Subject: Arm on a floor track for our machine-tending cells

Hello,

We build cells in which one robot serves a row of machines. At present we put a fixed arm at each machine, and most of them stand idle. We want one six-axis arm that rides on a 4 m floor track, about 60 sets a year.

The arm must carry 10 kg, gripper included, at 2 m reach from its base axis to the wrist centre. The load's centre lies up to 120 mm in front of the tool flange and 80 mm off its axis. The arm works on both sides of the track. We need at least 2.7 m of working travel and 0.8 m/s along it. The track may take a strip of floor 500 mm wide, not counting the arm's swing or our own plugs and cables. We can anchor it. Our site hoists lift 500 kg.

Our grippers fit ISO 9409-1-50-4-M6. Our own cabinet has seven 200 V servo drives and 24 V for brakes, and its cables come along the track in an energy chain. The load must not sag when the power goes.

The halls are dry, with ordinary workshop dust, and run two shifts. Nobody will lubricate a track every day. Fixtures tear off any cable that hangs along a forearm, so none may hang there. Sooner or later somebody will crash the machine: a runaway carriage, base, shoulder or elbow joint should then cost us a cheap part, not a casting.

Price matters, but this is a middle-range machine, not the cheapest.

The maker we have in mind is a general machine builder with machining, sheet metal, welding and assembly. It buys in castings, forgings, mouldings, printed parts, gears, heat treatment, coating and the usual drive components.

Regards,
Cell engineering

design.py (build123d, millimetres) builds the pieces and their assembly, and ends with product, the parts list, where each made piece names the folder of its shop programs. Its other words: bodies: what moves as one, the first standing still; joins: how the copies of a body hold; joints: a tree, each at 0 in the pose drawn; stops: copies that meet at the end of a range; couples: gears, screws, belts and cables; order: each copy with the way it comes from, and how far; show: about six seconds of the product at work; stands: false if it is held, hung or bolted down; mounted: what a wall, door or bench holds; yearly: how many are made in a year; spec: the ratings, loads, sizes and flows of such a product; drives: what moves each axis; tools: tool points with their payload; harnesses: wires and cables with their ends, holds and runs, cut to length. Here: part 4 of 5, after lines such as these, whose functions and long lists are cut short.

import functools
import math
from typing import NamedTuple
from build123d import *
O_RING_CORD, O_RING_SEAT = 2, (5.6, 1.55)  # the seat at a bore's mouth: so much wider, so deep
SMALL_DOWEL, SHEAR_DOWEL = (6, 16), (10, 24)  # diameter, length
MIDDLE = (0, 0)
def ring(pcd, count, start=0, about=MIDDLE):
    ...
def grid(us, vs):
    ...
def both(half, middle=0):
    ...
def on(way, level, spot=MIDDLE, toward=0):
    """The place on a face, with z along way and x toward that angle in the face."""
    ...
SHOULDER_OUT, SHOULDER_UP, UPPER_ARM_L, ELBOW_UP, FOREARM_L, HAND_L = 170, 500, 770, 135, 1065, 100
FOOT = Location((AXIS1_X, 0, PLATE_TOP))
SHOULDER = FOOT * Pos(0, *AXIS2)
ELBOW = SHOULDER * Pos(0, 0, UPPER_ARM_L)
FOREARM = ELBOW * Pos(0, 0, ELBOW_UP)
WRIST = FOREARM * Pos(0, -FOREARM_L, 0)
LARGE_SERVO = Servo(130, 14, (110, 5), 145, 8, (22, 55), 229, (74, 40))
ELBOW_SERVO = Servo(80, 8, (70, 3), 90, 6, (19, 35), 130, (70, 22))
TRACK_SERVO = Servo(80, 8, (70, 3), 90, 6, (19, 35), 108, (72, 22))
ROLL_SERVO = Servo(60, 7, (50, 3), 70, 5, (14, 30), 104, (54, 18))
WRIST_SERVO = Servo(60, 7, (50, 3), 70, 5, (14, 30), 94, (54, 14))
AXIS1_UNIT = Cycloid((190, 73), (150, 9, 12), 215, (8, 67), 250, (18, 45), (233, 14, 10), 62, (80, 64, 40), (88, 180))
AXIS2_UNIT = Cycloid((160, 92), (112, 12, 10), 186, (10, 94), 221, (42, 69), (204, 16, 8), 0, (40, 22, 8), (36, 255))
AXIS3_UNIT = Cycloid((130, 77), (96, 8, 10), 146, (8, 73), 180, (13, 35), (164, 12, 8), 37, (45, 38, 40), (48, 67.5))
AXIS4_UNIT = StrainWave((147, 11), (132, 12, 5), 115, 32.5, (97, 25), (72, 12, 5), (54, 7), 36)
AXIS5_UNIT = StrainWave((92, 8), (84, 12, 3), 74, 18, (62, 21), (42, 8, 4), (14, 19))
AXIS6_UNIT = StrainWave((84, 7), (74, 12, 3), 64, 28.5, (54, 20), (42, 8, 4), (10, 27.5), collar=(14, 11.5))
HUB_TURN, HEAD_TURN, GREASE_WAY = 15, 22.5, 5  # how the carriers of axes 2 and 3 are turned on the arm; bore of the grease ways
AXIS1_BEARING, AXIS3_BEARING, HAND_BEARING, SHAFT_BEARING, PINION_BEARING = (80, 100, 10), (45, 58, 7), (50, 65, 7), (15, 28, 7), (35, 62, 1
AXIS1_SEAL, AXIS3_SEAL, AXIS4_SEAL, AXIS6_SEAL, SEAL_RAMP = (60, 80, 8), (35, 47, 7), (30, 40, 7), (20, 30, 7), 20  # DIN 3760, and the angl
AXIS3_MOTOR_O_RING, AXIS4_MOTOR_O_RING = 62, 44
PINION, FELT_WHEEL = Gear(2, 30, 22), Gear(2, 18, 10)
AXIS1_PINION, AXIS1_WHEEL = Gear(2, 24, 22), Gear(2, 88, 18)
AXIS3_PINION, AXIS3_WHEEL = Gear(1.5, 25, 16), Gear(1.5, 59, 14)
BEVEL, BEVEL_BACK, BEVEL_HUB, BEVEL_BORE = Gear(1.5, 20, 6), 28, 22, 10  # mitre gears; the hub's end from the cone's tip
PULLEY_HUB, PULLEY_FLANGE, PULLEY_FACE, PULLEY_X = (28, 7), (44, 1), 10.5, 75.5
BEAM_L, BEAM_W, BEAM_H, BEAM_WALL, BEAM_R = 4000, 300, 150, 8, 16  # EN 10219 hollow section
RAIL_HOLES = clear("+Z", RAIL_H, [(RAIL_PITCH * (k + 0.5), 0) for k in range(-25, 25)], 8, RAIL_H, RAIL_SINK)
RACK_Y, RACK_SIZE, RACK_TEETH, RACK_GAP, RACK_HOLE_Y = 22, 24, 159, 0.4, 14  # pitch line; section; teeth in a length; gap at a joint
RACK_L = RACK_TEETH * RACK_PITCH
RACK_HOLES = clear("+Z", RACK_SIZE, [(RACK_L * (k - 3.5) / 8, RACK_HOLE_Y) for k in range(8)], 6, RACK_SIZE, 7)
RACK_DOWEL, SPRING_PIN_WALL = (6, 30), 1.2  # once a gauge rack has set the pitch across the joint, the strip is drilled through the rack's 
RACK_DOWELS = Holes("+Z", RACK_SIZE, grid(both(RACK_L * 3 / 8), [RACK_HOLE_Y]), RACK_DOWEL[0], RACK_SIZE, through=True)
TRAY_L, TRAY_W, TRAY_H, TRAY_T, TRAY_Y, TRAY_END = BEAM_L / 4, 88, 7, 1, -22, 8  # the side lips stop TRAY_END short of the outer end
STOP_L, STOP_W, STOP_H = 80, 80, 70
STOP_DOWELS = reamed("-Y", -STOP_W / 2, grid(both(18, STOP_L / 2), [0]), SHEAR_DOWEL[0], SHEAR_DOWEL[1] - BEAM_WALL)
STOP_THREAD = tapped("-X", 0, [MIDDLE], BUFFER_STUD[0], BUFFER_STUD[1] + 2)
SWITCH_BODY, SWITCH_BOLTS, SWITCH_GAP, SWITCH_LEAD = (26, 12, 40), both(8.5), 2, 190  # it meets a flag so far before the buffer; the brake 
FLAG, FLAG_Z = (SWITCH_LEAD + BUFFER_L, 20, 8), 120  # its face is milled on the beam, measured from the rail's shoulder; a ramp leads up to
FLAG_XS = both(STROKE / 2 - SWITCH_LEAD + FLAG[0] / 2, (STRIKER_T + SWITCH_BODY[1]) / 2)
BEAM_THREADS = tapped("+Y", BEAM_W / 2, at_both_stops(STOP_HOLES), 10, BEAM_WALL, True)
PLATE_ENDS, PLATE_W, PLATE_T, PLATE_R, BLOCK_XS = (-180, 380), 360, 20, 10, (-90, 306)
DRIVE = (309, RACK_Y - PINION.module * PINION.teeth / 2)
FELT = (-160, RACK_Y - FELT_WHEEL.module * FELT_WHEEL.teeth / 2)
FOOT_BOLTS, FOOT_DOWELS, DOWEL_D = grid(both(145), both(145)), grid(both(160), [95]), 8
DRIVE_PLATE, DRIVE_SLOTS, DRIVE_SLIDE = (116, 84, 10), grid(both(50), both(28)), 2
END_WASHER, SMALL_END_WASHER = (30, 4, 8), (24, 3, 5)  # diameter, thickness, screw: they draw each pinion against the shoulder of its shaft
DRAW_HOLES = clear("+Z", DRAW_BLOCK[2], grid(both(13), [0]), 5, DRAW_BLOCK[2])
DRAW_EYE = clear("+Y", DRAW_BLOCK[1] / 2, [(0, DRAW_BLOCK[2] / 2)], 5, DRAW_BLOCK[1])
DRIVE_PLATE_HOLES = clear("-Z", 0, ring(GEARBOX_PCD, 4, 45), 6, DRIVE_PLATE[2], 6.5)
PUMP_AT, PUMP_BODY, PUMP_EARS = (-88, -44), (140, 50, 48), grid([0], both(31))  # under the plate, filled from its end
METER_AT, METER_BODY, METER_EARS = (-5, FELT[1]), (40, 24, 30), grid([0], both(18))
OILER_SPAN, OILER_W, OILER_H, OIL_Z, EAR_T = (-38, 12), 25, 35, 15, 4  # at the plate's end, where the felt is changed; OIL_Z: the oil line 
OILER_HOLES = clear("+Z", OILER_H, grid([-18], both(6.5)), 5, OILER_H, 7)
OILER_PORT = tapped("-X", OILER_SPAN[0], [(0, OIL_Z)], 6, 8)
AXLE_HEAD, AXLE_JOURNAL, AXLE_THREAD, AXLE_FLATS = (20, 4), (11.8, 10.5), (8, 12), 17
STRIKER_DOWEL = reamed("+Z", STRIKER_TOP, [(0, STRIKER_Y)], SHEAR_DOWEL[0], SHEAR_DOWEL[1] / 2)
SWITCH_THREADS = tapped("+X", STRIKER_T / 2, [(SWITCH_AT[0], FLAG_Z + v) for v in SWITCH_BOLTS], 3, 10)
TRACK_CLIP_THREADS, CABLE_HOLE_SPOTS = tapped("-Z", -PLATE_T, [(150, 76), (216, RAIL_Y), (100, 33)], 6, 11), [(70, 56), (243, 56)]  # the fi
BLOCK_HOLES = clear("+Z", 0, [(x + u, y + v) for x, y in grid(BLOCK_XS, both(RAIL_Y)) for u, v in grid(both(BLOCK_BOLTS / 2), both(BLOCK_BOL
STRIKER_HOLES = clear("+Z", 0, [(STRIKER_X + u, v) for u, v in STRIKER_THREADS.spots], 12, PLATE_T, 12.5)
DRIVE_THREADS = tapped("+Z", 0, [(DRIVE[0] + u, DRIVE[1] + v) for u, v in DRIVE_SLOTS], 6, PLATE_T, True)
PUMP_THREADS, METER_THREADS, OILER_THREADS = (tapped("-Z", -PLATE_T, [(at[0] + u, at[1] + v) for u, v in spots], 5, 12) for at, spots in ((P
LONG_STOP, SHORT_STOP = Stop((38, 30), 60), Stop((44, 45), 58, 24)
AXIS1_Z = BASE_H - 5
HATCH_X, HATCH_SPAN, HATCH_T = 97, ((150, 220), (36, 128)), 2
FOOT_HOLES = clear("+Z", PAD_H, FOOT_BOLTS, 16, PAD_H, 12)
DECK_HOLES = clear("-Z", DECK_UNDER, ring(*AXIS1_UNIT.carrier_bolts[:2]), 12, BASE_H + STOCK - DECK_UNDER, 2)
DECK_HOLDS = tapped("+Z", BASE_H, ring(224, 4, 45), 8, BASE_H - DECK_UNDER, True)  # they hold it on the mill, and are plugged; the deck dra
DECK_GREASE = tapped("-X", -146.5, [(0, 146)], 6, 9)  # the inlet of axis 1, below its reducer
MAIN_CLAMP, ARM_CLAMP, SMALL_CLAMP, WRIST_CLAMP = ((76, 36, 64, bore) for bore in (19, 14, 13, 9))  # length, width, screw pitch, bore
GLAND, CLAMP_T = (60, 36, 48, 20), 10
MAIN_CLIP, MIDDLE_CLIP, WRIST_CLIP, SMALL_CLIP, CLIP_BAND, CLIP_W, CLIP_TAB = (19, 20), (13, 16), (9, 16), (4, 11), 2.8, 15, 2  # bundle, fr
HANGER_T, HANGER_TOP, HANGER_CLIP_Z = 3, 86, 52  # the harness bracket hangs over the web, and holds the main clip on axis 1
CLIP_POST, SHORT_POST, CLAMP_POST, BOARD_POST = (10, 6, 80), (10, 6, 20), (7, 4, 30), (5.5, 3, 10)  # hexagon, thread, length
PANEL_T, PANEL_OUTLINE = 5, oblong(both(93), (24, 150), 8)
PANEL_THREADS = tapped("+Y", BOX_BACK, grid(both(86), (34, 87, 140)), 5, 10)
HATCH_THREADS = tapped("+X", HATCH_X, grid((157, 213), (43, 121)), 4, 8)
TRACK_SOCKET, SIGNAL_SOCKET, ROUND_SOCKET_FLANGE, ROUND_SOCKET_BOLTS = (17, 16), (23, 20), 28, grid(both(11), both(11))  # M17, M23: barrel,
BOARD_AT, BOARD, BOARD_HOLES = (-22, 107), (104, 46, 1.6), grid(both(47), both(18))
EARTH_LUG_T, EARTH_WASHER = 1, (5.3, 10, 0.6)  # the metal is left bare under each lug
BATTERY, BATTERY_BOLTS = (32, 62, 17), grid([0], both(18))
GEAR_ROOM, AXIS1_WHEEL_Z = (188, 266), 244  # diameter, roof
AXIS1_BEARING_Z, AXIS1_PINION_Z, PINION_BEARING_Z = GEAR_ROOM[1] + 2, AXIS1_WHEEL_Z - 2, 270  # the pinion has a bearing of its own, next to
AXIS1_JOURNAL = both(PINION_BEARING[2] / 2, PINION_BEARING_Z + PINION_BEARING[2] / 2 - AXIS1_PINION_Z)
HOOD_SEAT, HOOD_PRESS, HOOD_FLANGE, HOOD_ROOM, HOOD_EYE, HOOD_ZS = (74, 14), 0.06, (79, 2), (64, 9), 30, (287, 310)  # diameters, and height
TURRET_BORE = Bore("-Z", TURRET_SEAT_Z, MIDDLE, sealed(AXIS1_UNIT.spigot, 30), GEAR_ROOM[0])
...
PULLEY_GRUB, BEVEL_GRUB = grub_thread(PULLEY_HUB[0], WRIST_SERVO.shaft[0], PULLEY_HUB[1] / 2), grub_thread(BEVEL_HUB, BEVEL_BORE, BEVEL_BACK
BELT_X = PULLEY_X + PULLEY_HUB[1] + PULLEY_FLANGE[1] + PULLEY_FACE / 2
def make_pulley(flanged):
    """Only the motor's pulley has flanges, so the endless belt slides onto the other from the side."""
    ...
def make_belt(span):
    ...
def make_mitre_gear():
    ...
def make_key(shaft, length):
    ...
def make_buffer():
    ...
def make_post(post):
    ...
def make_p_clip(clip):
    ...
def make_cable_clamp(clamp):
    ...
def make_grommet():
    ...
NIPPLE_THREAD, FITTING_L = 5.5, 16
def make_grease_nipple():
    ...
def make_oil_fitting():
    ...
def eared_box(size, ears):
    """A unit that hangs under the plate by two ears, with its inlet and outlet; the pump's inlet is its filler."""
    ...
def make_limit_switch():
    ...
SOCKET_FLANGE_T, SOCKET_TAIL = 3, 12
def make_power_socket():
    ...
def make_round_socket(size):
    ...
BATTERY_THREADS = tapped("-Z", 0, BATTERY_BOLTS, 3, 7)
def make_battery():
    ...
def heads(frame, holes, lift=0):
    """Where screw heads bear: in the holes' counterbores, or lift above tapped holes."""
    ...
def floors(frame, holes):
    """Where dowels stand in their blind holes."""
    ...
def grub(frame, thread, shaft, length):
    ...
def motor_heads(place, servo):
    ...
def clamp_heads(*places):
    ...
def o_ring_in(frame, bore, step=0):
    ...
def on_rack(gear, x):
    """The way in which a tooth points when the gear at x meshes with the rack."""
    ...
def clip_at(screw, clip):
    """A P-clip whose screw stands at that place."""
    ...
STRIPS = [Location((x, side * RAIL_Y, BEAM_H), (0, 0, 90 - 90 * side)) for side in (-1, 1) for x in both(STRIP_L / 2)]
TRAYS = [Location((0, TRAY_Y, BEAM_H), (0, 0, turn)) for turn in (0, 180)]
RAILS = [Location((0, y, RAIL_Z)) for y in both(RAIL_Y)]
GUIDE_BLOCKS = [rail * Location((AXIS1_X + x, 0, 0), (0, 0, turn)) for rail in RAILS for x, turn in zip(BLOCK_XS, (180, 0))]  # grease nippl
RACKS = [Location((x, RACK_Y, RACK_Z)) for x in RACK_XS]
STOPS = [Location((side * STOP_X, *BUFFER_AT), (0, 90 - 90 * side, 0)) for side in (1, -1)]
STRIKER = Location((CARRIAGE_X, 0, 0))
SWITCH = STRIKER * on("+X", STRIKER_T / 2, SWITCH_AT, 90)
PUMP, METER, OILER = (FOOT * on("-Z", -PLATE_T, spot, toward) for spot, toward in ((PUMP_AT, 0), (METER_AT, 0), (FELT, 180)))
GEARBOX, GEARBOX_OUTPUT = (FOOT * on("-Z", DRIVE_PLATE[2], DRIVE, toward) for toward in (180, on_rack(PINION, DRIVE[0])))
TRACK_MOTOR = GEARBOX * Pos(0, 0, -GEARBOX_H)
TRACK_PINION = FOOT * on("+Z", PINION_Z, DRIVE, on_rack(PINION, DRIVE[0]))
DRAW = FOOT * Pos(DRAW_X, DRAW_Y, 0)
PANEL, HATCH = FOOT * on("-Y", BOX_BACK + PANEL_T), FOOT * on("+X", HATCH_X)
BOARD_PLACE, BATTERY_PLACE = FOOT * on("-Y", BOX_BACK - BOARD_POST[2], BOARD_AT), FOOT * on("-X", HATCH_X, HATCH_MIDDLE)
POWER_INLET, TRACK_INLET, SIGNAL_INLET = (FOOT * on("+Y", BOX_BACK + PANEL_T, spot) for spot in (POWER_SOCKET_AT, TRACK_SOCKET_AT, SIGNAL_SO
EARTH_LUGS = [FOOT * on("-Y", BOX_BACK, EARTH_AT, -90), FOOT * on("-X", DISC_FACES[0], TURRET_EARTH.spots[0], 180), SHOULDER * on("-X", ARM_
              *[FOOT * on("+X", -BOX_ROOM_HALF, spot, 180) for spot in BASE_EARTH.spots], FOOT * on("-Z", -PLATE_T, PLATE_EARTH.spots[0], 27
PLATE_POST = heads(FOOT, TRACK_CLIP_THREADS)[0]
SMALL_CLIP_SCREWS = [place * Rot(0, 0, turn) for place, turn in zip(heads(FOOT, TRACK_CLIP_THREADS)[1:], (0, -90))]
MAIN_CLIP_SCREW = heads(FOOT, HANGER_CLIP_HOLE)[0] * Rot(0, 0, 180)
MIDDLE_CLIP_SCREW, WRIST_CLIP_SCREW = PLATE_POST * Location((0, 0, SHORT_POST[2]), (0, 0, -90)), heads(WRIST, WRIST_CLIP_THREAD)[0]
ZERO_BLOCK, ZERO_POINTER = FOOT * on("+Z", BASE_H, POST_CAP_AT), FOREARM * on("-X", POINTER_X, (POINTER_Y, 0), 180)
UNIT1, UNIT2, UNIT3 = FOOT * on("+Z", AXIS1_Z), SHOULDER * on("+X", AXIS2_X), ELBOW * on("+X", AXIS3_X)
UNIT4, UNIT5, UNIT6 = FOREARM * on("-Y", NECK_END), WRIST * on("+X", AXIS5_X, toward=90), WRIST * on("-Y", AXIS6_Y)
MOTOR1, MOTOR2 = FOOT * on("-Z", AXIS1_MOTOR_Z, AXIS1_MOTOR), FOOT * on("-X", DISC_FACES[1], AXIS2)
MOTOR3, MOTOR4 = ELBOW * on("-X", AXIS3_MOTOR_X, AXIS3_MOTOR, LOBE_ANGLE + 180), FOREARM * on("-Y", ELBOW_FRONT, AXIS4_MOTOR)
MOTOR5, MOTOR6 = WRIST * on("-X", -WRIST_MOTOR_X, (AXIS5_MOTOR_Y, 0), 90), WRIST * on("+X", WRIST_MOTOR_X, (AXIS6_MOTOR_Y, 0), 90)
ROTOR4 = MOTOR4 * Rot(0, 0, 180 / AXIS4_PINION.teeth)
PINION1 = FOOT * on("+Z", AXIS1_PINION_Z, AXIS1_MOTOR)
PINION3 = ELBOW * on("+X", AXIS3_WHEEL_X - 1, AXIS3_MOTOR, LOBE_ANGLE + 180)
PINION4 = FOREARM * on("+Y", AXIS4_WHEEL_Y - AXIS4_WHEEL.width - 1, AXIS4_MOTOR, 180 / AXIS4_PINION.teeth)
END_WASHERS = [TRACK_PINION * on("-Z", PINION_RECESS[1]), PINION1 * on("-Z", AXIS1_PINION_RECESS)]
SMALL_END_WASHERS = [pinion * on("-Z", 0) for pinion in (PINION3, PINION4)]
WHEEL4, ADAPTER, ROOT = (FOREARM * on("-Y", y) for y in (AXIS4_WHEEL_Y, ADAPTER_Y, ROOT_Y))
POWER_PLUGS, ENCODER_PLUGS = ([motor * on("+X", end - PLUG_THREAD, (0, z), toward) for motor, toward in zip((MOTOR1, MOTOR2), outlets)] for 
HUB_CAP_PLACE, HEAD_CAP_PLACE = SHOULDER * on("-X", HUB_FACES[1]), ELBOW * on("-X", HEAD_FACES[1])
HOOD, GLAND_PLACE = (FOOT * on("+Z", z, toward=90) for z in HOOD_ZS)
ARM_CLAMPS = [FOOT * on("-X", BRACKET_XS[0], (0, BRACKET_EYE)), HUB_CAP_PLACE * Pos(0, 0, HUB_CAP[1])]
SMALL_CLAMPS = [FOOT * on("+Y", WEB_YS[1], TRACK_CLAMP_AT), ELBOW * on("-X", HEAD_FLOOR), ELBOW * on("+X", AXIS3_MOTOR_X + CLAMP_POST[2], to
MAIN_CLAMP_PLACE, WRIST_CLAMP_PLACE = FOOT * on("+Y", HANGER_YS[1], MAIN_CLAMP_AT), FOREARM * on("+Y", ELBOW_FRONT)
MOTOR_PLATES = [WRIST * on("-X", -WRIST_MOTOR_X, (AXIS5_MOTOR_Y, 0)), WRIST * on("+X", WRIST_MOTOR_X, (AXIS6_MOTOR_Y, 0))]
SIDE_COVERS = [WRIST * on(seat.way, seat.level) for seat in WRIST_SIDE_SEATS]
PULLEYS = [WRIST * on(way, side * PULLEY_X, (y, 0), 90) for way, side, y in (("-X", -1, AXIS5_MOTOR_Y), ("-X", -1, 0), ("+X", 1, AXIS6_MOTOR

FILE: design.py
CROSS, BEVEL6 = WRIST * on("+X", 0, toward=90), WRIST * on("-Y", 0, toward=90 + 180 / BEVEL.teeth)
TOOL = WRIST * on("-Y", TOOL_T - HAND_L)
LONG_STOP_PINS, SHORT_STOP_PIN = heads(FOOT, AXIS1_STOP_THREAD) + heads(ELBOW, AXIS3_STOP_THREADS), SHOULDER * on("+X", ARM_DOG_END, DOG_SOCKET.spot)
GREASE_INLETS = heads(FOOT, DECK_GREASE) + heads(FOOT, AXIS2_GREASE) + heads(ELBOW, AXIS3_GREASE) + heads(FOREARM, AXIS4_GREASE)
GREASE_OUTLETS = heads(FOOT, AXIS1_GREASE) + heads(SHOULDER, HUB_GREASE) + heads(SHOULDER, HEAD_GREASE) + heads(FOREARM, AXIS4_DRAIN)
CAP, BUTTON, SET = "ISO4762", "ISO7380", "ISO4026"


def flange_t(unit):
    return unit.flange[1] - unit.flange[0]


# Cap screws are of class 12.9. Every screw, post and stop pin but the earth screws and the board's goes in with medium threadlocker; plugs, blanking screws and nipples with thread sealant.
# name: standard, thread, length, the body (or each screw's body), places
SCREWS = {
    "Rail screw": (CAP, 8, 30, "track", [head for rail in RAILS for head in heads(rail, RAIL_HOLES)]),
    "Rack screw": (CAP, 6, 25, "track", [head for rack in RACKS for head in heads(rack, RACK_HOLES)]),
    "Stop screw": (CAP, 10, 90, "track", heads(Location(), BEAM_THREADS, STOP_W)),
    "Block screw": (CAP, 8, 20, "carriage", heads(FOOT, BLOCK_HOLES)),
    "Striker screw": (CAP, 12, 30, "carriage", heads(FOOT, STRIKER_HOLES)),
    "Switch screw": (CAP, 3, 20, "carriage", heads(STRIKER, SWITCH_THREADS, SWITCH_BODY[1] + M3_WASHER[2])),
    "Pump screw": (CAP, 5, 12, "carriage", heads(FOOT, PUMP_THREADS, EAR_T) + heads(FOOT, METER_THREADS, EAR_T)),
    "Oiler screw": (CAP, 5, 35, "carriage", heads(OILER, OILER_HOLES)),
    "Clip screw": (CAP, 6, 10, ["carriage"] * 3 + ["forearm"], [p * Pos(0, 0, CLIP_TAB) for p in (*SMALL_CLIP_SCREWS, MIDDLE_CLIP_SCREW, WRIST_CLIP_SCREW)]),
    "Web clamp screw": (CAP, 4, 20, "carriage", clamp_heads(MAIN_CLAMP_PLACE, SMALL_CLAMPS[0])),
    "Gearbox screw": (CAP, 6, 16, "carriage", heads(FOOT * Pos(DRIVE), DRIVE_PLATE_HOLES)),
    "Pinion screw": (CAP, 8, 20, ["pinion", "rotor 1"], [washer * Pos(0, 0, END_WASHER[1]) for washer in END_WASHERS]),
    "Small pinion screw": (CAP, 5, 16, ["rotor 3", "rotor 4"], [washer * Pos(0, 0, SMALL_END_WASHER[1]) for washer in SMALL_END_WASHERS]),
    "Drive plate screw": (CAP, 6, 25, "carriage", heads(FOOT, DRIVE_THREADS, DRIVE_PLATE[2] + M6_WASHER[2])),
    "Draw block screw": (CAP, 5, 20, "carriage", heads(DRAW, DRAW_HOLES)),
    "Draw screw": (CAP, 5, 25, "carriage", heads(DRAW, DRAW_EYE)),
    "Track motor screw": (CAP, 6, 20, "carriage", motor_heads(TRACK_MOTOR, TRACK_SERVO)),
    "Coupling set screw": (SET, 4, 4, "track rotor", [grub(GEARBOX, COUPLING_GRUB, TRACK_SERVO.shaft[0], 4)]),
    "Foot screw": (CAP, 16, 35, "carriage", heads(FOOT, FOOT_HOLES)),
    "Deck screw": (CAP, 12, 40, "carriage", heads(FOOT, DECK_HOLES)),
    "Deck plug": (SET, 8, 10, "carriage", heads(FOOT, DECK_HOLDS)),
    "Zero block screw": (CAP, 5, 20, "carriage", heads(ZERO_BLOCK, POST_CAP_HOLES)),
    "Panel screw": (BUTTON, 5, 12, "carriage", heads(FOOT, PANEL_THREADS, PANEL_T)),

    "Power socket screw": (CAP, 4, 8, "carriage", heads(PANEL, POWER_SOCKET_THREADS, SOCKET_FLANGE_T)),
    "Round socket screw": (CAP, 3, 8, "carriage", heads(PANEL, ROUND_SOCKET_THREADS, SOCKET_FLANGE_T)),
    "Earth screw": (CAP, 5, 8, ["carriage", "turret", "upper arm"] + ["carriage"] * 3, [lug * Pos(0, 0, EARTH_LUG_T + EARTH_WASHER[2]) for lug in EARTH_LUGS]),
    "Board screw": (CAP, 3, 6, "carriage", [BOARD_PLACE * Pos(*spot, BOARD[2]) for spot in BOARD_HOLES]),
    "Hatch screw": (BUTTON, 4, 8, "carriage", heads(FOOT, HATCH_THREADS, HATCH_T)),
    "Battery screw": (BUTTON, 3, 8, "carriage", heads(BATTERY_PLACE, BATTERY_THREADS, HATCH_T)),
    "Axis 1 case screw": (CAP, 10, 45, "turret", heads(FOOT, TURRET_THREADS, flange_t(AXIS1_UNIT))),
    "Axis 1 motor screw": (CAP, 8, 30, "turret", motor_heads(MOTOR1, LARGE_SERVO)),
    "Axis 2 case screw": (CAP, 8, 45, "turret", heads(FOOT, AXIS2_THREADS, flange_t(AXIS2_UNIT))),
    "Axis 2 motor screw": (CAP, 8, 25, "turret", motor_heads(MOTOR2, LARGE_SERVO)),
    "Input gear screw": (CAP, 8, 60, "rotor 2", heads(UNIT2, INPUT_GEAR_HOLE)),
    "Bracket screw": (CAP, 6, 14, "turret", heads(FOOT, BRACKET_THREADS, BRACKET_T)),
    "Bracket clip screw": (CAP, 6, 14, "carriage", [MAIN_CLIP_SCREW * Pos(0, 0, CLIP_TAB)]),
    "Bracket clamp screw": (CAP, 4, 14, "turret", heads(FOOT, BRACKET_CLAMP_THREADS, CLAMP_T)),
    "Clamp screw": (CAP, 4, 16, ["upper arm"] * 4 + ["elbow"] * 2, clamp_heads(ARM_CLAMPS[1], *SMALL_CLAMPS[1:])),
    "Gland screw": (CAP, 4, 16, "turret", heads(HOOD, GLAND_THREADS, CLAMP_T)),
    "Hub screw": (CAP, 10, 40, "upper arm", heads(SHOULDER, HUB_HOLES)),
    "Head screw": (CAP, 10, 30, "upper arm", heads(SHOULDER, HEAD_HOLES)),
    "Hub cap screw": (BUTTON, 5, 12, "upper arm", heads(SHOULDER, HUB_CAP_THREADS, HUB_CAP[1])),
    "Head cap screw": (BUTTON, 4, 10, "upper arm", heads(HEAD_CAP_PLACE, HEAD_CAP_HOLES)),
    "Axis 3 case screw": (CAP, 8, 35, "elbow", heads(ELBOW, AXIS3_THREADS, flange_t(AXIS3_UNIT))),
    "Axis 3 motor screw": (CAP, 6, 20, "elbow", motor_heads(MOTOR3, ELBOW_SERVO)),
    "Motor cover screw": (CAP, 4, 12, "elbow", heads(ELBOW, MOTOR_COVER_HOLES)),
    "Rear cover screw": (CAP, 4, 12, "elbow", heads(ELBOW, REAR_COVER_HOLES)),
    "Gear case screw": (CAP, 6, 20, "elbow", heads(FOREARM, CASE_HOLES)),
    "Axis 4 case screw": (CAP, 5, 20, "elbow", heads(FOREARM, NECK_THREADS, AXIS4_UNIT.flange[1])),
    "Axis 4 motor screw": (CAP, 5, 16, "elbow", motor_heads(MOTOR4, ROLL_SERVO)),
    "Case clamp screw": (CAP, 4, 16, "elbow", heads(FOREARM, CASE_CLAMP_THREADS, CLAMP_T)),
    "Pointer screw": (CAP, 5, 25, "elbow", heads(ZERO_POINTER, POINTER_HOLES)),
    "Wheel screw": (CAP, 4, 35, "input 4", heads(WHEEL4, AXIS4_WHEEL_HOLES)),
    "Adapter screw": (CAP, 5, 14, "forearm", heads(ADAPTER, ADAPTER_HOLES)),
    "Root screw": (CAP, 6, 20, "forearm", heads(ROOT, ROOT_HOLES)),
    "Wrist screw": (CAP, 8, 30, "forearm", heads(WRIST, WRIST_THREADS, END_FLANGE_T)),
    "Wrist motor screw": (CAP, 5, 12, "forearm", motor_heads(MOTOR5, WRIST_SERVO) + motor_heads(MOTOR6, WRIST_SERVO)),
    "Motor plate screw": (CAP, 5, 14, "forearm", [head for holes in MOTOR_PLATE_THREADS for head in heads(WRIST, holes, MOTOR_PLATE[2])]),
    "Axis 5 case screw": (CAP, 3, 14, "forearm", heads(WRIST, AXIS5_THREADS, AXIS5_UNIT.flange[1])),
    "Trunnion screw": (CAP, 4, 16, "forearm", heads(WRIST, TRUNNION_THREADS, TRUNNION_HOLES.depth)),
    "Lid screw": (BUTTON, 4, 12, "forearm", heads(WRIST, LID_THREADS, LID_T)),
    "Side cover screw": (CAP, 4, 12, "forearm", [head for cover in SIDE_COVERS for head in heads(cover, SIDE_COVER_HOLES)]),
    "Tilting body screw": (CAP, 4, 16, "hand", heads(WRIST, HAND_HOLES)),
    "Axis 6 case screw": (CAP, 3, 12, "hand", heads(WRIST, AXIS6_THREADS, AXIS6_UNIT.flange[1])),
    "Tool flange screw": (CAP, 4, 14, "flange", heads(TOOL, TOOL_HOLES)),
    "Blanking screw": (CAP, 8, 10, ["turret"] * 4 + ["elbow"], heads(FOOT, SHOULDER_THREADS) + heads(FOREARM, AXIS4_VENT)),
    "Grease plug": (SET, 6, 6, ["turret", "upper arm", "upper arm", "elbow", "hand", "hand"], GREASE_OUTLETS + heads(WRIST, HAND_GREASE) + heads(WRIST, HAND_VENT)),
    "Pulley set screw": (SET, 4, 5, ["rotor 5", "input 5", "rotor 6", "cross shaft"], [grub(place, PULLEY_GRUB, WRIST_SERVO.shaft[0], 5) for place in PULLEYS]),
    "Mitre set screw": (SET, 4, 4, ["cross shaft", "input 6"], [grub(place, BEVEL_GRUB, BEVEL_BORE, 4) for place in (CROSS, BEVEL6)]),
}


def screws(name):
    standard, size, length, _, places = SCREWS[name]
    return at(places, make_screw(standard, size, length))


def at(places, piece):
    return [place * piece for place in places]


if __name__ == "__main__":
    shaft_bearings = [CROSS * Pos(0, 0, x) for x in SHAFT_BEARING_XS]
    assembly = Compound(children=[
        Location() * make_beam(),  # Beam-1
        *at(STRIPS, make_rail_strip()),  # Rail strip
        *at([Location((x, RACK_Y, BEAM_H)) for x in both(RACK_L)], make_rack_strip()),  # Rack strip
        *at([on("+Y", BEAM_W / 2, (x, FLAG_Z)) for x in FLAG_XS], make_switch_flag()),  # Switch flag
        *at(TRAYS, make_middle_tray()),  # Middle tray
        *at([tray * Pos(TRAY_L, 0, 0) for tray in TRAYS], make_end_tray()),  # End tray
        *at(RACKS, make_rack()),  # Rack
        *at([pin for rack in RACKS for pin in heads(rack, RACK_DOWELS, -RACK_DOWEL[1])], make_spring_pin(RACK_DOWEL)),  # Rack dowel
        *at(RAILS, make_rail()),  # Rail
        *at(GUIDE_BLOCKS, make_guide_block()),  # Guide block
        *at(STOPS, make_stop_block()),  # Stop block
        *at([pin for stop in STOPS for pin in floors(stop, STOP_DOWELS)] + floors(STRIKER, STRIKER_DOWEL), make_dowel(SHEAR_DOWEL)),  # Stop dowel
        *at([heads(stop, STOP_THREAD)[0] for stop in STOPS], make_buffer()),  # Buffer
        FOOT * make_carriage_plate(),  # Carriage plate-1
        STRIKER * make_striker(),  # Striker-1
        SWITCH * make_limit_switch(),  # Limit switch-1
        *at(heads(STRIKER, SWITCH_THREADS, SWITCH_BODY[1]), make_ring(*M3_WASHER, 0)),  # Switch washer
        PUMP * eared_box(PUMP_BODY, PUMP_EARS),  # Oil pump-1
        METER * eared_box(METER_BODY, METER_EARS),  # Oil distributor-1
        OILER * make_oiler_block(),  # Oiler block-1
        heads(OILER, OILER_PORT)[0] * make_oil_fitting(),  # Oil fitting-1
        OILER * Pos(0, 0, OILER_H) * make_felt_axle(),  # Felt axle-1
        FOOT * on("-Z", -PLATE_T - OILER_H - AXLE_JOURNAL[1] + FELT_WHEEL.width + 0.1, FELT, on_rack(FELT_WHEEL, FELT[0])) * make_felt_wheel(),  # Felt wheel-1
        FOOT * Pos(DRIVE) * make_drive_plate(),  # Drive plate-1
        *at(heads(FOOT, DRIVE_THREADS, DRIVE_PLATE[2]), make_ring(*M6_WASHER, 0)),  # Drive plate washer
        DRAW * make_draw_block(),  # Draw block-1
        GEARBOX * make_gearbox_case(),  # Track gearbox-1
        GEARBOX * make_gearbox_input(),  # Track gearbox input-1
        GEARBOX_OUTPUT * make_gearbox_output(),  # Track gearbox output-1
        TRACK_PINION * make_track_pinion(),  # Track pinion-1
        *at(END_WASHERS, make_end_washer()),  # End washer
        *at(SMALL_END_WASHERS, make_small_end_washer()),  # Small end washer
        TRACK_MOTOR * make_servo(TRACK_SERVO),  # Track motor-1
        TRACK_MOTOR * make_rotor(TRACK_SERVO),  # Track rotor-1
        *at([FOOT * Pos(spot) for spot in CABLE_HOLE_SPOTS], make_grommet()),  # Cable bush
        *at([FOOT * Pos(*spot, -12) for spot in FOOT_DOWELS], make_dowel((DOWEL_D, 24))),  # Foot dowel
        FOOT * make_base(),  # Base-1
        ZERO_BLOCK * make_zero_block(),  # Zero block-1
        *at(LONG_STOP_PINS, make_long_stop_pin()),  # Long stop pin
        SHORT_STOP_PIN * make_short_stop_pin(),  # Short stop pin-1
        *at(LONG_STOP_PINS, make_stop_bush(LONG_STOP)),  # Stop bush
        SHORT_STOP_PIN * make_stop_bush(SHORT_STOP),  # Shoulder stop bush-1
        PANEL * make_connector_panel(),  # Connector panel-1
        POWER_INLET * make_power_socket(),  # Power socket-1
        TRACK_INLET * make_round_socket(TRACK_SOCKET),  # Track socket-1
        SIGNAL_INLET * make_round_socket(SIGNAL_SOCKET),  # Signal socket-1
        *at([PANEL * Pos(*spot, PANEL_T) for spot in BOARD_THREADS.spots], make_post(BOARD_POST)),  # Board post
        *at([lug * Pos(0, 0, EARTH_LUG_T) for lug in EARTH_LUGS], make_ring(*EARTH_WASHER, 0)),  # Earth lock washer
        BOARD_PLACE * make_encoder_board(),  # Encoder board-1
        HATCH * make_battery_hatch(),  # Battery hatch-1
        BATTERY_PLACE * make_battery(),  # Battery-1
        *at(heads(FOOT, TIE_POST_THREADS), make_post(CLIP_POST)),  # Long post
        PLATE_POST * make_post(SHORT_POST),  # Short post-1
        *at(heads(ELBOW, ELBOW_CLAMP_THREADS), make_post(CLAMP_POST)),  # Clamp post
        FOOT * make_harness_bracket(),  # Harness bracket-1
        MAIN_CLAMP_PLACE * make_cable_clamp(MAIN_CLAMP),  # Main cable clamp-1
        *at(SMALL_CLAMPS, make_cable_clamp(SMALL_CLAMP)),  # Small cable clamp
        WRIST_CLAMP_PLACE * make_cable_clamp(WRIST_CLAMP),  # Wrist cable clamp-1
        clip_at(MAIN_CLIP_SCREW, MAIN_CLIP) * make_p_clip(MAIN_CLIP),  # Main clip-1
        MAIN_CLIP_SCREW * on("-Z", -HANGER_T) * make_lock_nut(),  # Clip nut-1
        clip_at(MIDDLE_CLIP_SCREW, MIDDLE_CLIP) * make_p_clip(MIDDLE_CLIP),  # Middle clip-1
        clip_at(WRIST_CLIP_SCREW, WRIST_CLIP) * make_p_clip(WRIST_CLIP),  # Wrist clip-1
        *at([clip_at(screw, SMALL_CLIP) for screw in SMALL_CLIP_SCREWS], make_p_clip(SMALL_CLIP)),  # Small clip
        UNIT1 * Rot(0, 0, 180 / AXIS1_UNIT.case_bolts[1]) * make_cycloid_case(AXIS1_UNIT),  # Axis 1 reducer-1
        UNIT1 * make_cycloid_carrier(AXIS1_UNIT),  # Axis 1 carrier-1
        UNIT1 * Rot(0, 0, 180 / AXIS1_WHEEL.teeth) * make_centre_gear(AXIS1_UNIT, AXIS1_WHEEL, AXIS1_WHEEL_Z - AXIS1_Z, AXIS1_BEARING_Z + AXIS1_BEARING[2] - AXIS1_Z),  # Axis 1 centre gear-1
        UNIT1 * make_axis_1_liner(),  # Axis 1 liner-1
        FOOT * on("+Z", AXIS1_BEARING_Z) * make_inner_ring(AXIS1_BEARING),  # Axis 1 inner ring-1
        FOOT * on("+Z", AXIS1_BEARING_Z) * make_outer_ring(AXIS1_BEARING),  # Axis 1 outer ring-1
        FOOT * on("-Z", HOOD_ZS[0]) * make_shaft_seal(AXIS1_SEAL),  # Axis 1 seal-1
        HOOD * make_axis_1_hood(),  # Axis 1 hood-1
        GLAND_PLACE * make_cable_clamp(GLAND),  # Axis 1 gland-1
        o_ring_in(FOOT, TURRET_BORE) * make_o_ring(AXIS1_UNIT.spigot),  # Axis 1 O-ring-1
        FOOT * make_turret(),  # Turret-1
        FOOT * make_cable_bracket(),  # Cable bracket-1
        *at(ARM_CLAMPS, make_cable_clamp(ARM_CLAMP)),  # Cable clamp
        *at([MOTOR1, MOTOR2], make_servo(LARGE_SERVO)),  # Large motor
        *at([MOTOR1, MOTOR2], make_rotor(LARGE_SERVO)),  # Large rotor
        *at([o_ring_in(FOOT, AXIS1_MOTOR_BORE), o_ring_in(FOOT, AXIS2_MOTOR_BORE)], make_o_ring(LARGE_SERVO.pilot[0])),  # Large motor O-ring
        *at(POWER_PLUGS, make_angled_plug(POWER_PLUG)),  # Power plug
        *at(ENCODER_PLUGS, make_angled_plug(ENCODER_PLUG)),  # Encoder plug
        PINION1 * make_axis_1_pinion(),  # Axis 1 pinion-1
        PINION1 * Pos(0, 0, AXIS1_JOURNAL[0]) * make_inner_ring(PINION_BEARING),  # Pinion inner ring-1
        PINION1 * Pos(0, 0, AXIS1_JOURNAL[0]) * make_outer_ring(PINION_BEARING),  # Pinion outer ring-1
        *at(GREASE_INLETS + [heads(block, BLOCK_PORT)[0] for block in GUIDE_BLOCKS], make_grease_nipple()),  # Grease nipple
        UNIT2 * make_cycloid_case(AXIS2_UNIT),  # Axis 2 reducer-1

        UNIT2 * Rot(0, 0, HUB_TURN) * make_cycloid_carrier(AXIS2_UNIT, CARRIER_DOWELS),  # Axis 2 carrier-1
        *at(floors(UNIT2 * Rot(0, 0, HUB_TURN), CARRIER_DOWELS), make_dowel(SHEAR_DOWEL, DOWEL_PRESS)),  # Hub dowel
        UNIT2 * make_input_gear(),  # Axis 2 input gear-1
        o_ring_in(FOOT, AXIS2_BORE) * make_o_ring(AXIS2_UNIT.spigot),  # Axis 2 O-ring-1
        SHOULDER * make_upper_arm(),  # Upper arm-1
        *at([HUB_CAP_PLACE * Rot(0, 0, turn) for turn in (0, 180)], make_hub_cap_half()),  # Hub cap half
        HEAD_CAP_PLACE * make_head_cap(),  # Head cap-1
        UNIT3 * Rot(0, 0, LOBE_ANGLE + 15) * make_cycloid_case(AXIS3_UNIT),  # Axis 3 reducer-1
        UNIT3 * Rot(0, 0, HEAD_TURN) * make_cycloid_carrier(AXIS3_UNIT),  # Axis 3 carrier-1
        UNIT3 * Rot(0, 0, LOBE_ANGLE + 180 / AXIS3_WHEEL.teeth) * make_centre_gear(AXIS3_UNIT, AXIS3_WHEEL, AXIS3_WHEEL_X - AXIS3_X, AXIS3_BEARING_X + AXIS3_BEARING[2] - AXIS3_X),  # Axis 3 centre gear-1
        UNIT3 * make_axis_3_liner(),  # Axis 3 liner-1
        ELBOW * on("+X", AXIS3_BEARING_X) * make_inner_ring(AXIS3_BEARING),  # Axis 3 inner ring-1
        ELBOW * on("+X", AXIS3_BEARING_X) * make_outer_ring(AXIS3_BEARING),  # Axis 3 outer ring-1
        ELBOW * on("-X", AXIS3_ROOM[1] + AXIS3_HUB_BORE.steps[2][1]) * make_shaft_seal(AXIS3_SEAL),  # Axis 3 seal-1
        o_ring_in(ELBOW, AXIS3_BORE) * make_o_ring(AXIS3_UNIT.spigot),  # Axis 3 O-ring-1
        ELBOW * make_elbow_housing(),  # Elbow housing-1
        MOTOR3 * make_servo(ELBOW_SERVO),  # Axis 3 motor-1
        MOTOR3 * make_rotor(ELBOW_SERVO),  # Axis 3 rotor-1
        o_ring_in(ELBOW, AXIS3_MOTOR_BORE, 1) * make_o_ring(AXIS3_MOTOR_O_RING),  # Axis 3 motor O-ring-1
        PINION3 * make_axis_3_pinion(),  # Axis 3 pinion-1
        ELBOW * make_motor_cover(),  # Motor cover-1
        ELBOW * make_rear_cover(),  # Rear cover-1
        *at(floors(ELBOW, ELBOW_DOWELS), make_dowel(SMALL_DOWEL)),  # Case dowel
        FOREARM * make_axis_4_case(),  # Axis 4 case-1
        ZERO_POINTER * make_zero_pointer(),  # Zero pointer-1
        MOTOR4 * make_servo(ROLL_SERVO),  # Axis 4 motor-1
        ROTOR4 * make_rotor(ROLL_SERVO),  # Axis 4 rotor-1
        o_ring_in(FOREARM, AXIS4_MOTOR_BORE, 1) * make_o_ring(AXIS4_MOTOR_O_RING),  # Axis 4 motor O-ring-1
        PINION4 * make_axis_4_pinion(),  # Axis 4 pinion-1
        WHEEL4 * make_axis_4_wheel(),  # Axis 4 wheel-1
        UNIT4 * Rot(0, 0, 15) * make_wave_case(AXIS4_UNIT),  # Axis 4 reducer-1
        UNIT4 * make_wave_output(AXIS4_UNIT),  # Axis 4 output-1
        UNIT4 * make_wave_generator(AXIS4_UNIT),  # Axis 4 wave generator-1
        FOREARM * on("-Y", NECK_SEAL_BORE.level + NECK_SEAL_BORE.steps[0][1]) * make_shaft_seal(AXIS4_SEAL),  # Axis 4 seal-1
        o_ring_in(FOREARM, NECK_BORE) * make_o_ring(AXIS4_UNIT.body),  # Axis 4 O-ring-1
        ADAPTER * make_forearm_adapter(),  # Forearm adapter-1
        ADAPTER * on("-Z", ADAPTER_PILOT + LINER_SEAT) * make_axis_4_liner(),  # Axis 4 liner-1
        ROOT * make_root_flange(),  # Root flange-1
        *at(floors(ADAPTER, ADAPTER_DOWEL) + floors(WRIST, WRIST_DOWEL), make_dowel(SMALL_DOWEL)),  # Forearm dowel
        FOREARM * on("-Y", TUBE_Y) * make_forearm_tube(),  # Forearm tube-1
        WRIST * on("+Y", WRIST_BACK) * make_end_flange(),  # End flange-1
        WRIST * make_wrist_housing(),  # Wrist housing-1
        WRIST * on("+Z", LID_Z) * make_wrist_lid(),  # Wrist lid-1
        *at(SIDE_COVERS, make_side_cover()),  # Side cover
        *at(MOTOR_PLATES, make_motor_plate()),  # Motor plate
        *at([MOTOR5, MOTOR6], make_servo(WRIST_SERVO)),  # Wrist motor
        *at([MOTOR5, MOTOR6], make_rotor(WRIST_SERVO)),  # Wrist rotor
        *at(PULLEYS[::2], make_pulley(flanged=True)),  # Pulley
        *at(PULLEYS[1::2], make_pulley(flanged=False)),  # Plain pulley
        WRIST * on("+X", -BELT_X) * make_belt(AXIS5_MOTOR_Y),  # Axis 5 belt-1
        WRIST * on("+X", BELT_X) * make_belt(AXIS6_MOTOR_Y),  # Axis 6 belt-1
        UNIT5 * make_wave_case(AXIS5_UNIT),  # Axis 5 reducer-1
        UNIT5 * make_wave_output(AXIS5_UNIT),  # Axis 5 output-1
        UNIT5 * make_wave_generator(AXIS5_UNIT),  # Axis 5 wave generator-1
        WRIST * make_tilting_body(),  # Tilting body-1
        WRIST * on("+X", 0) * make_trunnion(),  # Trunnion-1
        WRIST * on("-X", HAND_FACES[1]) * make_inner_ring(HAND_BEARING),  # Axis 5 inner ring-1
        WRIST * on("-X", HAND_FACES[1]) * make_outer_ring(HAND_BEARING),  # Axis 5 outer ring-1
        CROSS * make_cross_shaft(),  # Cross shaft-1
        CROSS * on("-Z", SHAFT_BEARING_XS[0] - 1) * make_shaft_seal(AXIS6_SEAL),  # Axis 6 seal-1
        *at(shaft_bearings, make_inner_ring(SHAFT_BEARING)),  # Shaft inner ring
        *at(shaft_bearings, make_outer_ring(SHAFT_BEARING)),  # Shaft outer ring
        CROSS * Pos(0, 0, TRUNNION_STEPS[-1][2]) * make_ring(SHAFT_BEARING[0] + 0.1, 21, PULLEY_X - TRUNNION_STEPS[-1][2], 0),  # Shim ring-1
        CROSS * on("+X", KEYSEATS[0].level, (0, CROSS_SHAFT_KEYS[0][1])) * make_key(*CROSS_SHAFT_KEYS[0][::2]),  # Mitre key-1
        CROSS * on("+X", KEYSEATS[1].level, (0, CROSS_SHAFT_KEYS[1][1])) * make_key(*CROSS_SHAFT_KEYS[1][::2]),  # Pulley key-1
        *at([CROSS, BEVEL6], make_mitre_gear()),  # Mitre gear
        UNIT6 * make_wave_case(AXIS6_UNIT),  # Axis 6 reducer-1
        UNIT6 * Pos(0, 0, -AXIS6_UNIT.depth - O_RING_SEAT[1] / 2) * make_o_ring(AXIS6_O_RING),  # Axis 6 O-ring-1
        UNIT6 * Rot(0, 0, 22.5) * make_wave_output(AXIS6_UNIT),  # Axis 6 output-1
        BEVEL6 * Pos(0, 0, -AXIS6_Y) * make_wave_generator(AXIS6_UNIT),  # Axis 6 wave generator-1
        TOOL * make_tool_flange(),  # Tool flange-1
        *screws("Rail screw"),  # Rail screw
        *screws("Rack screw"),  # Rack screw
        *screws("Stop screw"),  # Stop screw
        *screws("Block screw"),  # Block screw
        *screws("Striker screw"),  # Striker screw
        *screws("Switch screw"),  # Switch screw
        *screws("Pump screw"),  # Pump screw
        *screws("Oiler screw"),  # Oiler screw
        *screws("Clip screw"),  # Clip screw
        *screws("Web clamp screw"),  # Web clamp screw
        *screws("Gearbox screw"),  # Gearbox screw
        *screws("Pinion screw"),  # Pinion screw
        *screws("Small pinion screw"),  # Small pinion screw
        *screws("Drive plate screw"),  # Drive plate screw
        *screws("Draw block screw"),  # Draw block screw
        *screws("Draw screw"),  # Draw screw
        *screws("Track motor screw"),  # Track motor screw
        *screws("Coupling set screw"),  # Coupling set screw
        *screws("Foot screw"),  # Foot screw
        *screws("Deck screw"),  # Deck screw
        *screws("Deck plug"),  # Deck plug
        *screws("Zero block screw"),  # Zero block screw
        *screws("Panel screw"),  # Panel screw
        *screws("Power socket screw"),  # Power socket screw
        *screws("Round socket screw"),  # Round socket screw
        *screws("Earth screw"),  # Earth screw
        *screws("Board screw"),  # Board screw
        *screws("Hatch screw"),  # Hatch screw
        *screws("Battery screw"),  # Battery screw
        *screws("Axis 1 case screw"),  # Axis 1 case screw
        *screws("Axis 1 motor screw"),  # Axis 1 motor screw
        *screws("Axis 2 case screw"),  # Axis 2 case screw
        *screws("Axis 2 motor screw"),  # Axis 2 motor screw
        *screws("Input gear screw"),  # Input gear screw
        *screws("Bracket screw"),  # Bracket screw
        *screws("Bracket clip screw"),  # Bracket clip screw
        *screws("Bracket clamp screw"),  # Bracket clamp screw
        *screws("Clamp screw"),  # Clamp screw
        *screws("Gland screw"),  # Gland screw
        *screws("Hub screw"),  # Hub screw
        *screws("Head screw"),  # Head screw
        *screws("Hub cap screw"),  # Hub cap screw
        *screws("Head cap screw"),  # Head cap screw
        *screws("Axis 3 case screw"),  # Axis 3 case screw
        *screws("Axis 3 motor screw"),  # Axis 3 motor screw
        *screws("Motor cover screw"),  # Motor cover screw
        *screws("Rear cover screw"),  # Rear cover screw
        *screws("Gear case screw"),  # Gear case screw
        *screws("Axis 4 case screw"),  # Axis 4 case screw
        *screws("Axis 4 motor screw"),  # Axis 4 motor screw
        *screws("Case clamp screw"),  # Case clamp screw
        *screws("Pointer screw"),  # Pointer screw
        *screws("Wheel screw"),  # Wheel screw
        *screws("Adapter screw"),  # Adapter screw
        *screws("Root screw"),  # Root screw
        *screws("Wrist screw"),  # Wrist screw
        *screws("Wrist motor screw"),  # Wrist motor screw
        *screws("Motor plate screw"),  # Motor plate screw
        *screws("Axis 5 case screw"),  # Axis 5 case screw
        *screws("Trunnion screw"),  # Trunnion screw
        *screws("Lid screw"),  # Lid screw
        *screws("Side cover screw"),  # Side cover screw
        *screws("Tilting body screw"),  # Tilting body screw
        *screws("Axis 6 case screw"),  # Axis 6 case screw
        *screws("Tool flange screw"),  # Tool flange screw
        *screws("Blanking screw"),  # Blanking screw
        *screws("Grease plug"),  # Grease plug
        *screws("Pulley set screw"),  # Pulley set screw
        *screws("Mitre set screw"),  # Mitre set screw
    ])


# ================================================================ wiring
def where(place, x=0, y=0, z=0):
    return [round(v, 3) for v in (place * Pos(x, y, z)).position]


def heading(place, x=0, y=0, z=1):
    return [round(v, 5) for v in (place * Pos(x, y, z)).position - place.position]


def encoder_nets(*axes):
    return [net for axis in axes for net in ("ENC_5V", "GND", f"DATA{axis}_P", f"DATA{axis}_N", "VBAT", "GND", "SCREEN")]


# The plugs of the encoder board, no two alike: place, series, pins, nets from pin 1. The track is axis 7.
BOARD_PLUGS = {"J1": ((24, 12), "PHD", 20, ["+5V", "GND", *[f"DATA{axis}_{line}" for axis in range(1, 8) for line in "PN"], "+24V", "LIMIT", "PUMP"]),
               "J2": ((-28, -10), "PHD", 14, encoder_nets(1, 2)), "J3": ((-2, -10), "PHD", 28, encoder_nets(3, 4, 5, 6)), "J4": ((21, -10), "PHD", 8, encoder_nets(7)),
               "J5": ((41, 3), "PH", 2, ["BATT", "GND"]), "J6": ((35, -10), "XH", 4, ["+24V", "LIMIT", "+24V", "PUMP"])}
HEAVY_CORES, MIDDLE_CORES, LIGHT_CORES = (4, 0.34), (1, 0.34), (0.34, 0.25)  # mm2 of the motor's and of the brake's cores
MOTOR_CABLES = {1: (HEAVY_CORES, 14), 2: (HEAVY_CORES, 14), 3: (MIDDLE_CORES, 5.7), 4: (LIGHT_CORES, 2.6), 5: (LIGHT_CORES, 1.5), 6: (LIGHT_CORES, 1.5), 7: (MIDDLE_CORES, 4.2)}  # with the rated current
JACKET_PAST, BOOT_L = 15, 18


def end(copy, by, place, spot, out, row=None, **more):
    return {"on": copy, "by": by, "at": where(place, *spot), "out": heading(place, *out), **({"row": heading(place, *row)} if row else {}), **more}


def contacts(copy, by, place, spots, earths=()):
    """The back of a socket in the connector panel; earths are the terminals of its earth bar."""
    pins = {**{str(k): spot for k, spot in enumerate(spots, 1)}, **{f"PE{k}": spot for k, spot in enumerate(earths, 1)}}
    return end(copy, by, place, (0, 0, -SOCKET_TAIL), (0, 0, -1), pins={name: where(place, *spot, -SOCKET_TAIL) for name, spot in pins.items()})


def board_end(ref):
    return {"board": "Encoder board-1", "ref": ref}


def plugged(axis, name, by, places, plug):
    return end(f"Large motor-{axis}", by, places[axis - 1], (plug[4], 0, 0.72 * plug[2]), (1, 0, 0), drawn=f"{name}-{axis}", fitted_in_place=True)


def terminal_ends(axis, copy, place, spots, outs, row):
    """The power and the encoder plug of a motor inside the arm."""
    plugs = "Mini-Fit 2x3" if MOTOR_CABLES[axis][1] > 4 else "Micro-Fit 2x3", "DF11 2x4"
    return {f"{kind}{axis}": end(copy, by, place, spot, out, row, keyed="coding ribs and numbered sleeves") for kind, by, spot, out in zip("me", plugs, spots, outs)}


def earth_lug(number):
    return end(f"Earth screw-{number}", "ring M5", EARTH_LUGS[number - 1], (0, 0, 0), (1, 0, 0), (0, 0, 1))


def clipped(copy, screw, clip):
    place = clip_at(screw, clip)
    return {"by": copy, "at": where(place, z=clip[0] / 2 + CLIP_BAND), "along": heading(place, 0, 1, 0)}


def clamped(copy, place):
    return {"by": copy, "at": where(place, z=CLAMP_T / 2), "along": heading(place)}


def led(frame, *points):
    return [where(frame, *p) for p in points]


def stripped(clamp):
    """The jacket of the track motor's cable ends behind the clamp; the loose cores leave slack to lift the panel off."""
    return {"by": "strip", "at": where(clamp, z=CLAMP_T + JACKET_PAST), "along": heading(clamp), "body": "carriage"}


def motor_cores(axis):
    """Net, contact in the socket, size and colour, amps."""
    (motor, brake), amps = MOTOR_CABLES[axis]
    row, holding = (axis - 1) % 6, 0.8 if axis < 3 else 0.4
    u, v, w, plus, minus = (str(5 * row + k) for k in range(1, 6))
    return [(f"U{axis}", u, motor, "brown", amps), (f"V{axis}", v, motor, "black", amps), (f"W{axis}", w, motor, "grey", amps), ("PE", f"PE{row + 1}", motor, "green-yellow", 0),
            (f"BRAKE{axis}", plus, brake, "white", holding), ("BRAKE_0V", minus, brake, "blue", holding)]


def motor_cable(axis):
    """Its screen lands with the earth core."""
    motor, brake = MOTOR_CABLES[axis][0]
    return {"kind": f"4x{motor}+2x{brake} screened robot cable 600 V", "d": 7.5, "from": "jackets", "to": f"m{axis}",
            "cores": [[net, pin, str(k), f"{colour} {size} mm2", amps] for k, (net, pin, size, colour, amps) in enumerate(motor_cores(axis), 1)]}


def loose_cores(axis):
    return [[net, f"inlet.{pin}", f"jackets.{pin}", f"{size} mm2 flex 600 V {colour}", amps] for net, pin, size, colour, amps in motor_cores(axis)]


def torsion_cores(*axes):
    return [[net, f"inlet.{pin}", f"m{axis}.{k}", f"{size} mm2 PTFE flex 600 V {colour}", amps] for axis in axes for k, (net, pin, size, colour, amps) in enumerate(motor_cores(axis), 1)]


def encoder_cores(axis, place=0):
    """place."""
    colours = "red", "black", "blue", "violet", "orange", "white", "grey"  # the last is the screen's sleeved drain wire
    return [[net, str(len(colours) * place + k + 1), str(k + 1), colours[k], 0.1 if k < 2 else 0.01] for k, net in enumerate(encoder_nets(axis))]


def encoder_pairs(plug, *axes):
    """Three twisted pairs for each encoder: supply, data with its screen, battery."""
    pairs = ("1x2x0.14 PTFE robot cable", 2.3, (0, 1)), ("1x2x0.14 screened PTFE robot cable", 2.8, (2, 3, 6)), ("1x2x0.14 PTFE robot cable", 2.3, (4, 5))
    return [{"kind": kind, "d": d, "from": plug, "to": f"e{axis}", "cores": [encoder_cores(axis, place)[k] for k in cores]} for place, axis in enumerate(axes) for kind, d, cores in pairs]


def covered(cover, *via):
    return {"via": list(via), "cover": cover}


def earth_wire(start, finish, kind="flex"):
    return ["PE", start, finish, f"2.5 mm2 {kind} green-yellow"]


def oil_line(name, length, start, finish):
    return {"name": name, "after": "Oiler screw-1", "ends": {"a": start, "b": finish}, "runs": [["a", length, "b"]], "cables": [{"kind": "PU hose 4x2.5", "d": 4, "from": "a", "to": "b"}]}


# The arm's harness has no jackets: fine-stranded PTFE cores and thin pairs lie loose and greased, so that each twists by itself; the stiffest bears 716 degrees a metre each way.
# It crosses axes 1, 3 and 4 straight along the axis, between two holds on it that are closed at mid-range, and so is twisted there but not flexed.
ARM_HARNESS = {
    "name": "Arm", "after": "Earth screw-3",
    "ends": {"inlet": contacts("Power socket-1", "ferrule", POWER_INLET, grid(range(-27, 28, 6), range(-9, 10, 6)), grid(range(-28, 29, 7), [14])), "low": board_end("J2"), "high": board_end("J3"),
             "pe1": earth_lug(2), "pe2": earth_lug(3), "pe0": earth_lug(4),
             **{f"m{axis}": plugged(axis, "Power plug", "M23 6", POWER_PLUGS, POWER_PLUG) for axis in (1, 2)},
             **{f"e{axis}": plugged(axis, "Encoder plug", "M17 8", ENCODER_PLUGS, ENCODER_PLUG) for axis in (1, 2)},
             **terminal_ends(3, "Axis 3 motor-1", MOTOR3, [(46, y, -106) for y in (-9, 10)], [(0, 0, 1)] * 2, (0, 1, 0)),
             **terminal_ends(4, "Axis 4 motor-1", MOTOR4, [(36, -10, -82), (36, 0, -92)], [(0, -1, 0), (0, 0, -1)], (1, 0, 0)),
             **terminal_ends(5, "Wrist motor-1", WRIST, [(x, AXIS5_MOTOR_Y + 10, 36) for x in (-20, -6)], [(0, 1, 0)] * 2, (1, 0, 0)),
             **terminal_ends(6, "Wrist motor-2", WRIST, [(x, AXIS6_MOTOR_Y + 10, 36) for x in (4, 21)], [(0, 1, 0)] * 2, (1, 0, 0))},
    "holds": {"base": {**clamped("Main cable clamp-1", MAIN_CLAMP_PLACE), "after": "Web clamp screw-1"}, "drum": {**clipped("Main clip-1", MAIN_CLIP_SCREW, MAIN_CLIP), "after": "Web clamp screw-1"},
              "turret": {**clamped("Axis 1 gland-1", GLAND_PLACE), "after": "Gland screw-1"}, "boot": {"at": where(GLAND_PLACE, z=CLAMP_T / 2 + BOOT_L), "along": heading(GLAND_PLACE)},
              "bracket": clamped("Cable clamp-1", ARM_CLAMPS[0]), "hub": {**clamped("Cable clamp-2", ARM_CLAMPS[1]), "after": "Clamp screw-2"},
              **{name: {**clamped(f"Small cable clamp-{k}", SMALL_CLAMPS[k - 1]), "after": f"Clamp screw-{2 * k}"} for k, name in ((2, "head"), (3, "elbow"))},
              "case": clamped("Wrist cable clamp-1", WRIST_CLAMP_PLACE), "wrist": {**clipped("Wrist clip-1", WRIST_CLIP_SCREW, WRIST_CLIP), "after": "Clip screw-4"},
              **{f"tie{axis}": {"tie": f"Long post-{3 - axis}", "at": where(FOOT, 78, y, z + TIE_RISE), "along": [1, 0, 0]} for axis, (y, z) in zip((2, 1), TIE_POST_THREADS.spots)},
              **{f"fork{axis}": {"at": where(FOOT, 103, y, z + TIE_RISE), "along": [1, 0, 0]} for axis, (y, z) in zip((2, 1), TIE_POST_THREADS.spots)},
              "fork4": {"at": where(ELBOW, 52, -4, 90), "along": [-0.15, -0.4, 0.9]}},
    "runs": [["inlet", 150, "base"], ["low", 150, *led(FOOT, (-58, 175, 112), (-46, 145, 78)), "base"], ["high", 155, "base"], ["inlet", 175, *led(FOOT, (-35, 180, 38), (-58, 142, 40), (-78, 146, 60)), "pe0"],
             ["base", 170, *led(FOOT, (-34, 78, 46), (-16, 36, 17), (-3, 7, 26)), "drum"], covered("braid", "drum", 264, "turret"),
             covered("shrink", "turret", BOOT_L, "boot"),  # an adhesive-lined boot, potted between the cores, in which the four hoses start
             *[covered("sleeve", "boot", 160, *led(FOOT, (12, side * 22, 375), (32, side * 62, 380)), f"tie{axis}", 25, f"fork{axis}") for axis, side in ((1, 1), (2, -1))],
             covered("sleeve", "boot", 70, "pe1"), ["hub", 125, "pe2"],
             covered("sleeve", "fork1", 190, "m1"), covered("sleeve", "fork1", 245, *led(FOOT, (182, 48, 430), (183, 38, 525)), "e1"), covered("sleeve", "fork2", 142, "m2"), covered("sleeve", "fork2", 235, "e2"),
             covered("sleeve", "boot", 120, *led(FOOT, (-17, 0, 375)), "bracket", 430, *led(FOOT, (-205, 0, 392), (-290, -85, 446)), "hub"),  # all that lies outside the castings runs in polyurethane hose
             covered("braid", "hub", 855, *led(SHOULDER, (-160, 0, 25), (-152, 0, 120), (-160, 0, 400), (-140, 0, 660), (-141, 0, 710), (-160, 0, 750)), "head", 186.5, "elbow"),
             ["elbow", 70, "m3"], ["elbow", 75, "e3"], ["elbow", 130, *led(ELBOW, (82, 16, 18), (58, 10, 62)), "fork4"],
             ["fork4", 115, "m4"], ["fork4", 135, *led(ELBOW, (45, -12, 160)), "e4"], ["fork4", 175, *led(ELBOW, (22, -65, 133)), "case"],
             covered("braid", "case", 622, *led(FOREARM, (0, -290, 0), (0, -500, 0), (0, -690, 24)), "wrist"),
             ["wrist", 49, "m6"], ["wrist", 57, "e6"], ["wrist", 145, *led(WRIST, (-20, 258, 50)), "m5"], ["wrist", 145, *led(WRIST, (-8, 258, 50)), "e5"]],
    "wires": [*torsion_cores(*range(1, 7)), *(earth_wire(f"inlet.PE{7 + k}", f"pe{k}.1", "PTFE flex") for k in range(3))],
    "cables": [*encoder_pairs("low", 1, 2), *encoder_pairs("high", 3, 4, 5, 6)],
}
TRACK_HARNESS = {
    "name": "Track", "after": "Cable bush-1",
    "ends": {"inlet": contacts("Track socket-1", "solder", TRACK_INLET, ring(9, 5), [MIDDLE]), "board": board_end("J4"), "field": board_end("J6"), "pe0": earth_lug(5), "pe1": earth_lug(6), "jackets": stripped(SMALL_CLAMPS[0]),
             **{f"{kind}7": end("Track motor-1", by, TRACK_MOTOR, (TRACK_SOCKET_X, y, TERMINALS[TRACK_SERVO][2]), (0, 0, 1)) for kind, by, y in zip("me", ("M12 power 6", "M12 8"), both(10))},
             "switch": end("Limit switch-1", "lead", SWITCH, (SWITCH_BODY[0] / 2, -12, SWITCH_BODY[1] / 2), (1, 0, 0)),
             "pump": end("Oil pump-1", "lead", PUMP, (PUMP_BODY[0] / 2, -12, 6), (1, 0, 0))},
    "holds": {"base": {**clamped("Small cable clamp-1", SMALL_CLAMPS[0]), "after": "Web clamp screw-1"}, "plate": clipped("Middle clip-1", MIDDLE_CLIP_SCREW, MIDDLE_CLIP),
              **{name: clipped(f"Small clip-{k + 1}", SMALL_CLIP_SCREWS[k], SMALL_CLIP) for k, name in enumerate(("edge", "middle"))}},
    "runs": [["inlet", 135, "jackets", JACKET_PAST + CLAMP_T / 2, "base"], ["board", 160, "base"], ["field", 160, "base"], ["pe0", 170, "base"], ["base", 200, *led(FOOT, (50, 62, 35), (70, 56, -10), (100, 60, -44)), "plate"],
             *[["plate", 285, *led(FOOT, (215, 60, -44), (241, 56, -15), (246, 50, 15)), plug] for plug in ("m7", "e7")], ["plate", 75, "pe1"],
             ["plate", 110, *led(FOOT, (195, 72, -34)), "edge", 170, *led(FOOT, (195, 180, -34), (152, 192, -60)), "switch"],
             ["plate", 135, *led(FOOT, (180, 44, -36), (160, 26, -28)), "middle", 134, "pump"]],
    "wires": [*loose_cores(7), earth_wire("pe0.1", "pe1.1")],
    "cables": [motor_cable(7), {"kind": "3x2x0.14 screened robot cable", "d": 4, "from": "board", "to": "e7", "cores": encoder_cores(7)},
               *({"kind": "2x0.25 cable", "d": 3.8, "from": "field", "to": load, "cores": [["+24V", str(pin), "1", "brown", amps], [net, str(pin + 1), "2", "blue", amps]]}
                 for load, net, pin, amps in (("switch", "LIMIT", 1, 0.01), ("pump", "PUMP", 3, 0.2)))],
}

HARNESSES = [
    ARM_HARNESS, TRACK_HARNESS,
    {"name": "Signal tail", "after": "Board screw-1", "ends": {"inlet": contacts("Signal socket-1", "solder", SIGNAL_INLET, [*ring(14, 12), *ring(7, 6), MIDDLE]), "board": board_end("J1")},
     "runs": [{"via": ["inlet", 105, *led(FOOT, (30, 185, 115)), "board"], "cover": "twisted"}],
     "wires": [[net, f"inlet.{pin}", f"board.{pin}", f"AWG24 {('red', 'black')[pin - 1]}" if pin < 3 else f"AWG26 {('violet', 'blue')[pin % 2]}", 0.9 if pin < 3 else 0.2 if net in ("+24V", "PUMP") else 0.02]
               for pin, net in enumerate(BOARD_PLUGS["J1"][-1], 1)]},
    {"name": "Earth bond", "after": "Earth screw-1",
     "ends": {"inlet": end("Power socket-1", "ferrule", POWER_INLET, (35, 0, -SOCKET_TAIL), (0, 0, -1)), "stud": earth_lug(1)},
     "runs": [["inlet", 90, *led(FOOT, (28, 198, 50), (40, 220, 52)), "stud"]], "wires": [["PE", "inlet.1", "stud.1", "2.5 mm2 flex green-yellow"]]},
    {"name": "Battery lead", "after": "Board screw-1", "ends": {"cell": end("Battery-1", "JST XH 2", BATTERY_PLACE, (0, -20, BATTERY[2]), (0, 0, 1)), "board": board_end("J5")},
     "runs": [["cell", 130, "board"]], "wires": [["BATT", "cell.1", "board.1", "AWG26 red", 0.01], ["GND", "cell.2", "board.2", "AWG26 black", 0.01]]},
    oil_line("Oil feed", 120, end("Oil pump-1", "fitting", PUMP, (PUMP_BODY[0] / 2 + FITTING_L, 0, OIL_Z), (1, 0, 0)), end("Oil distributor-1", "fitting", METER, (METER_BODY[0] / 2 + FITTING_L, 0, OIL_Z), (1, 0, 0))),
    oil_line("Oil dose", 65, end("Oil distributor-1", "fitting", METER, (-METER_BODY[0] / 2 - FITTING_L, 0, OIL_Z), (-1, 0, 0)), end("Oil fitting-1", "fitting", heads(OILER, OILER_PORT)[0], (0, 0, FITTING_L), (0, 0, 1))),
]
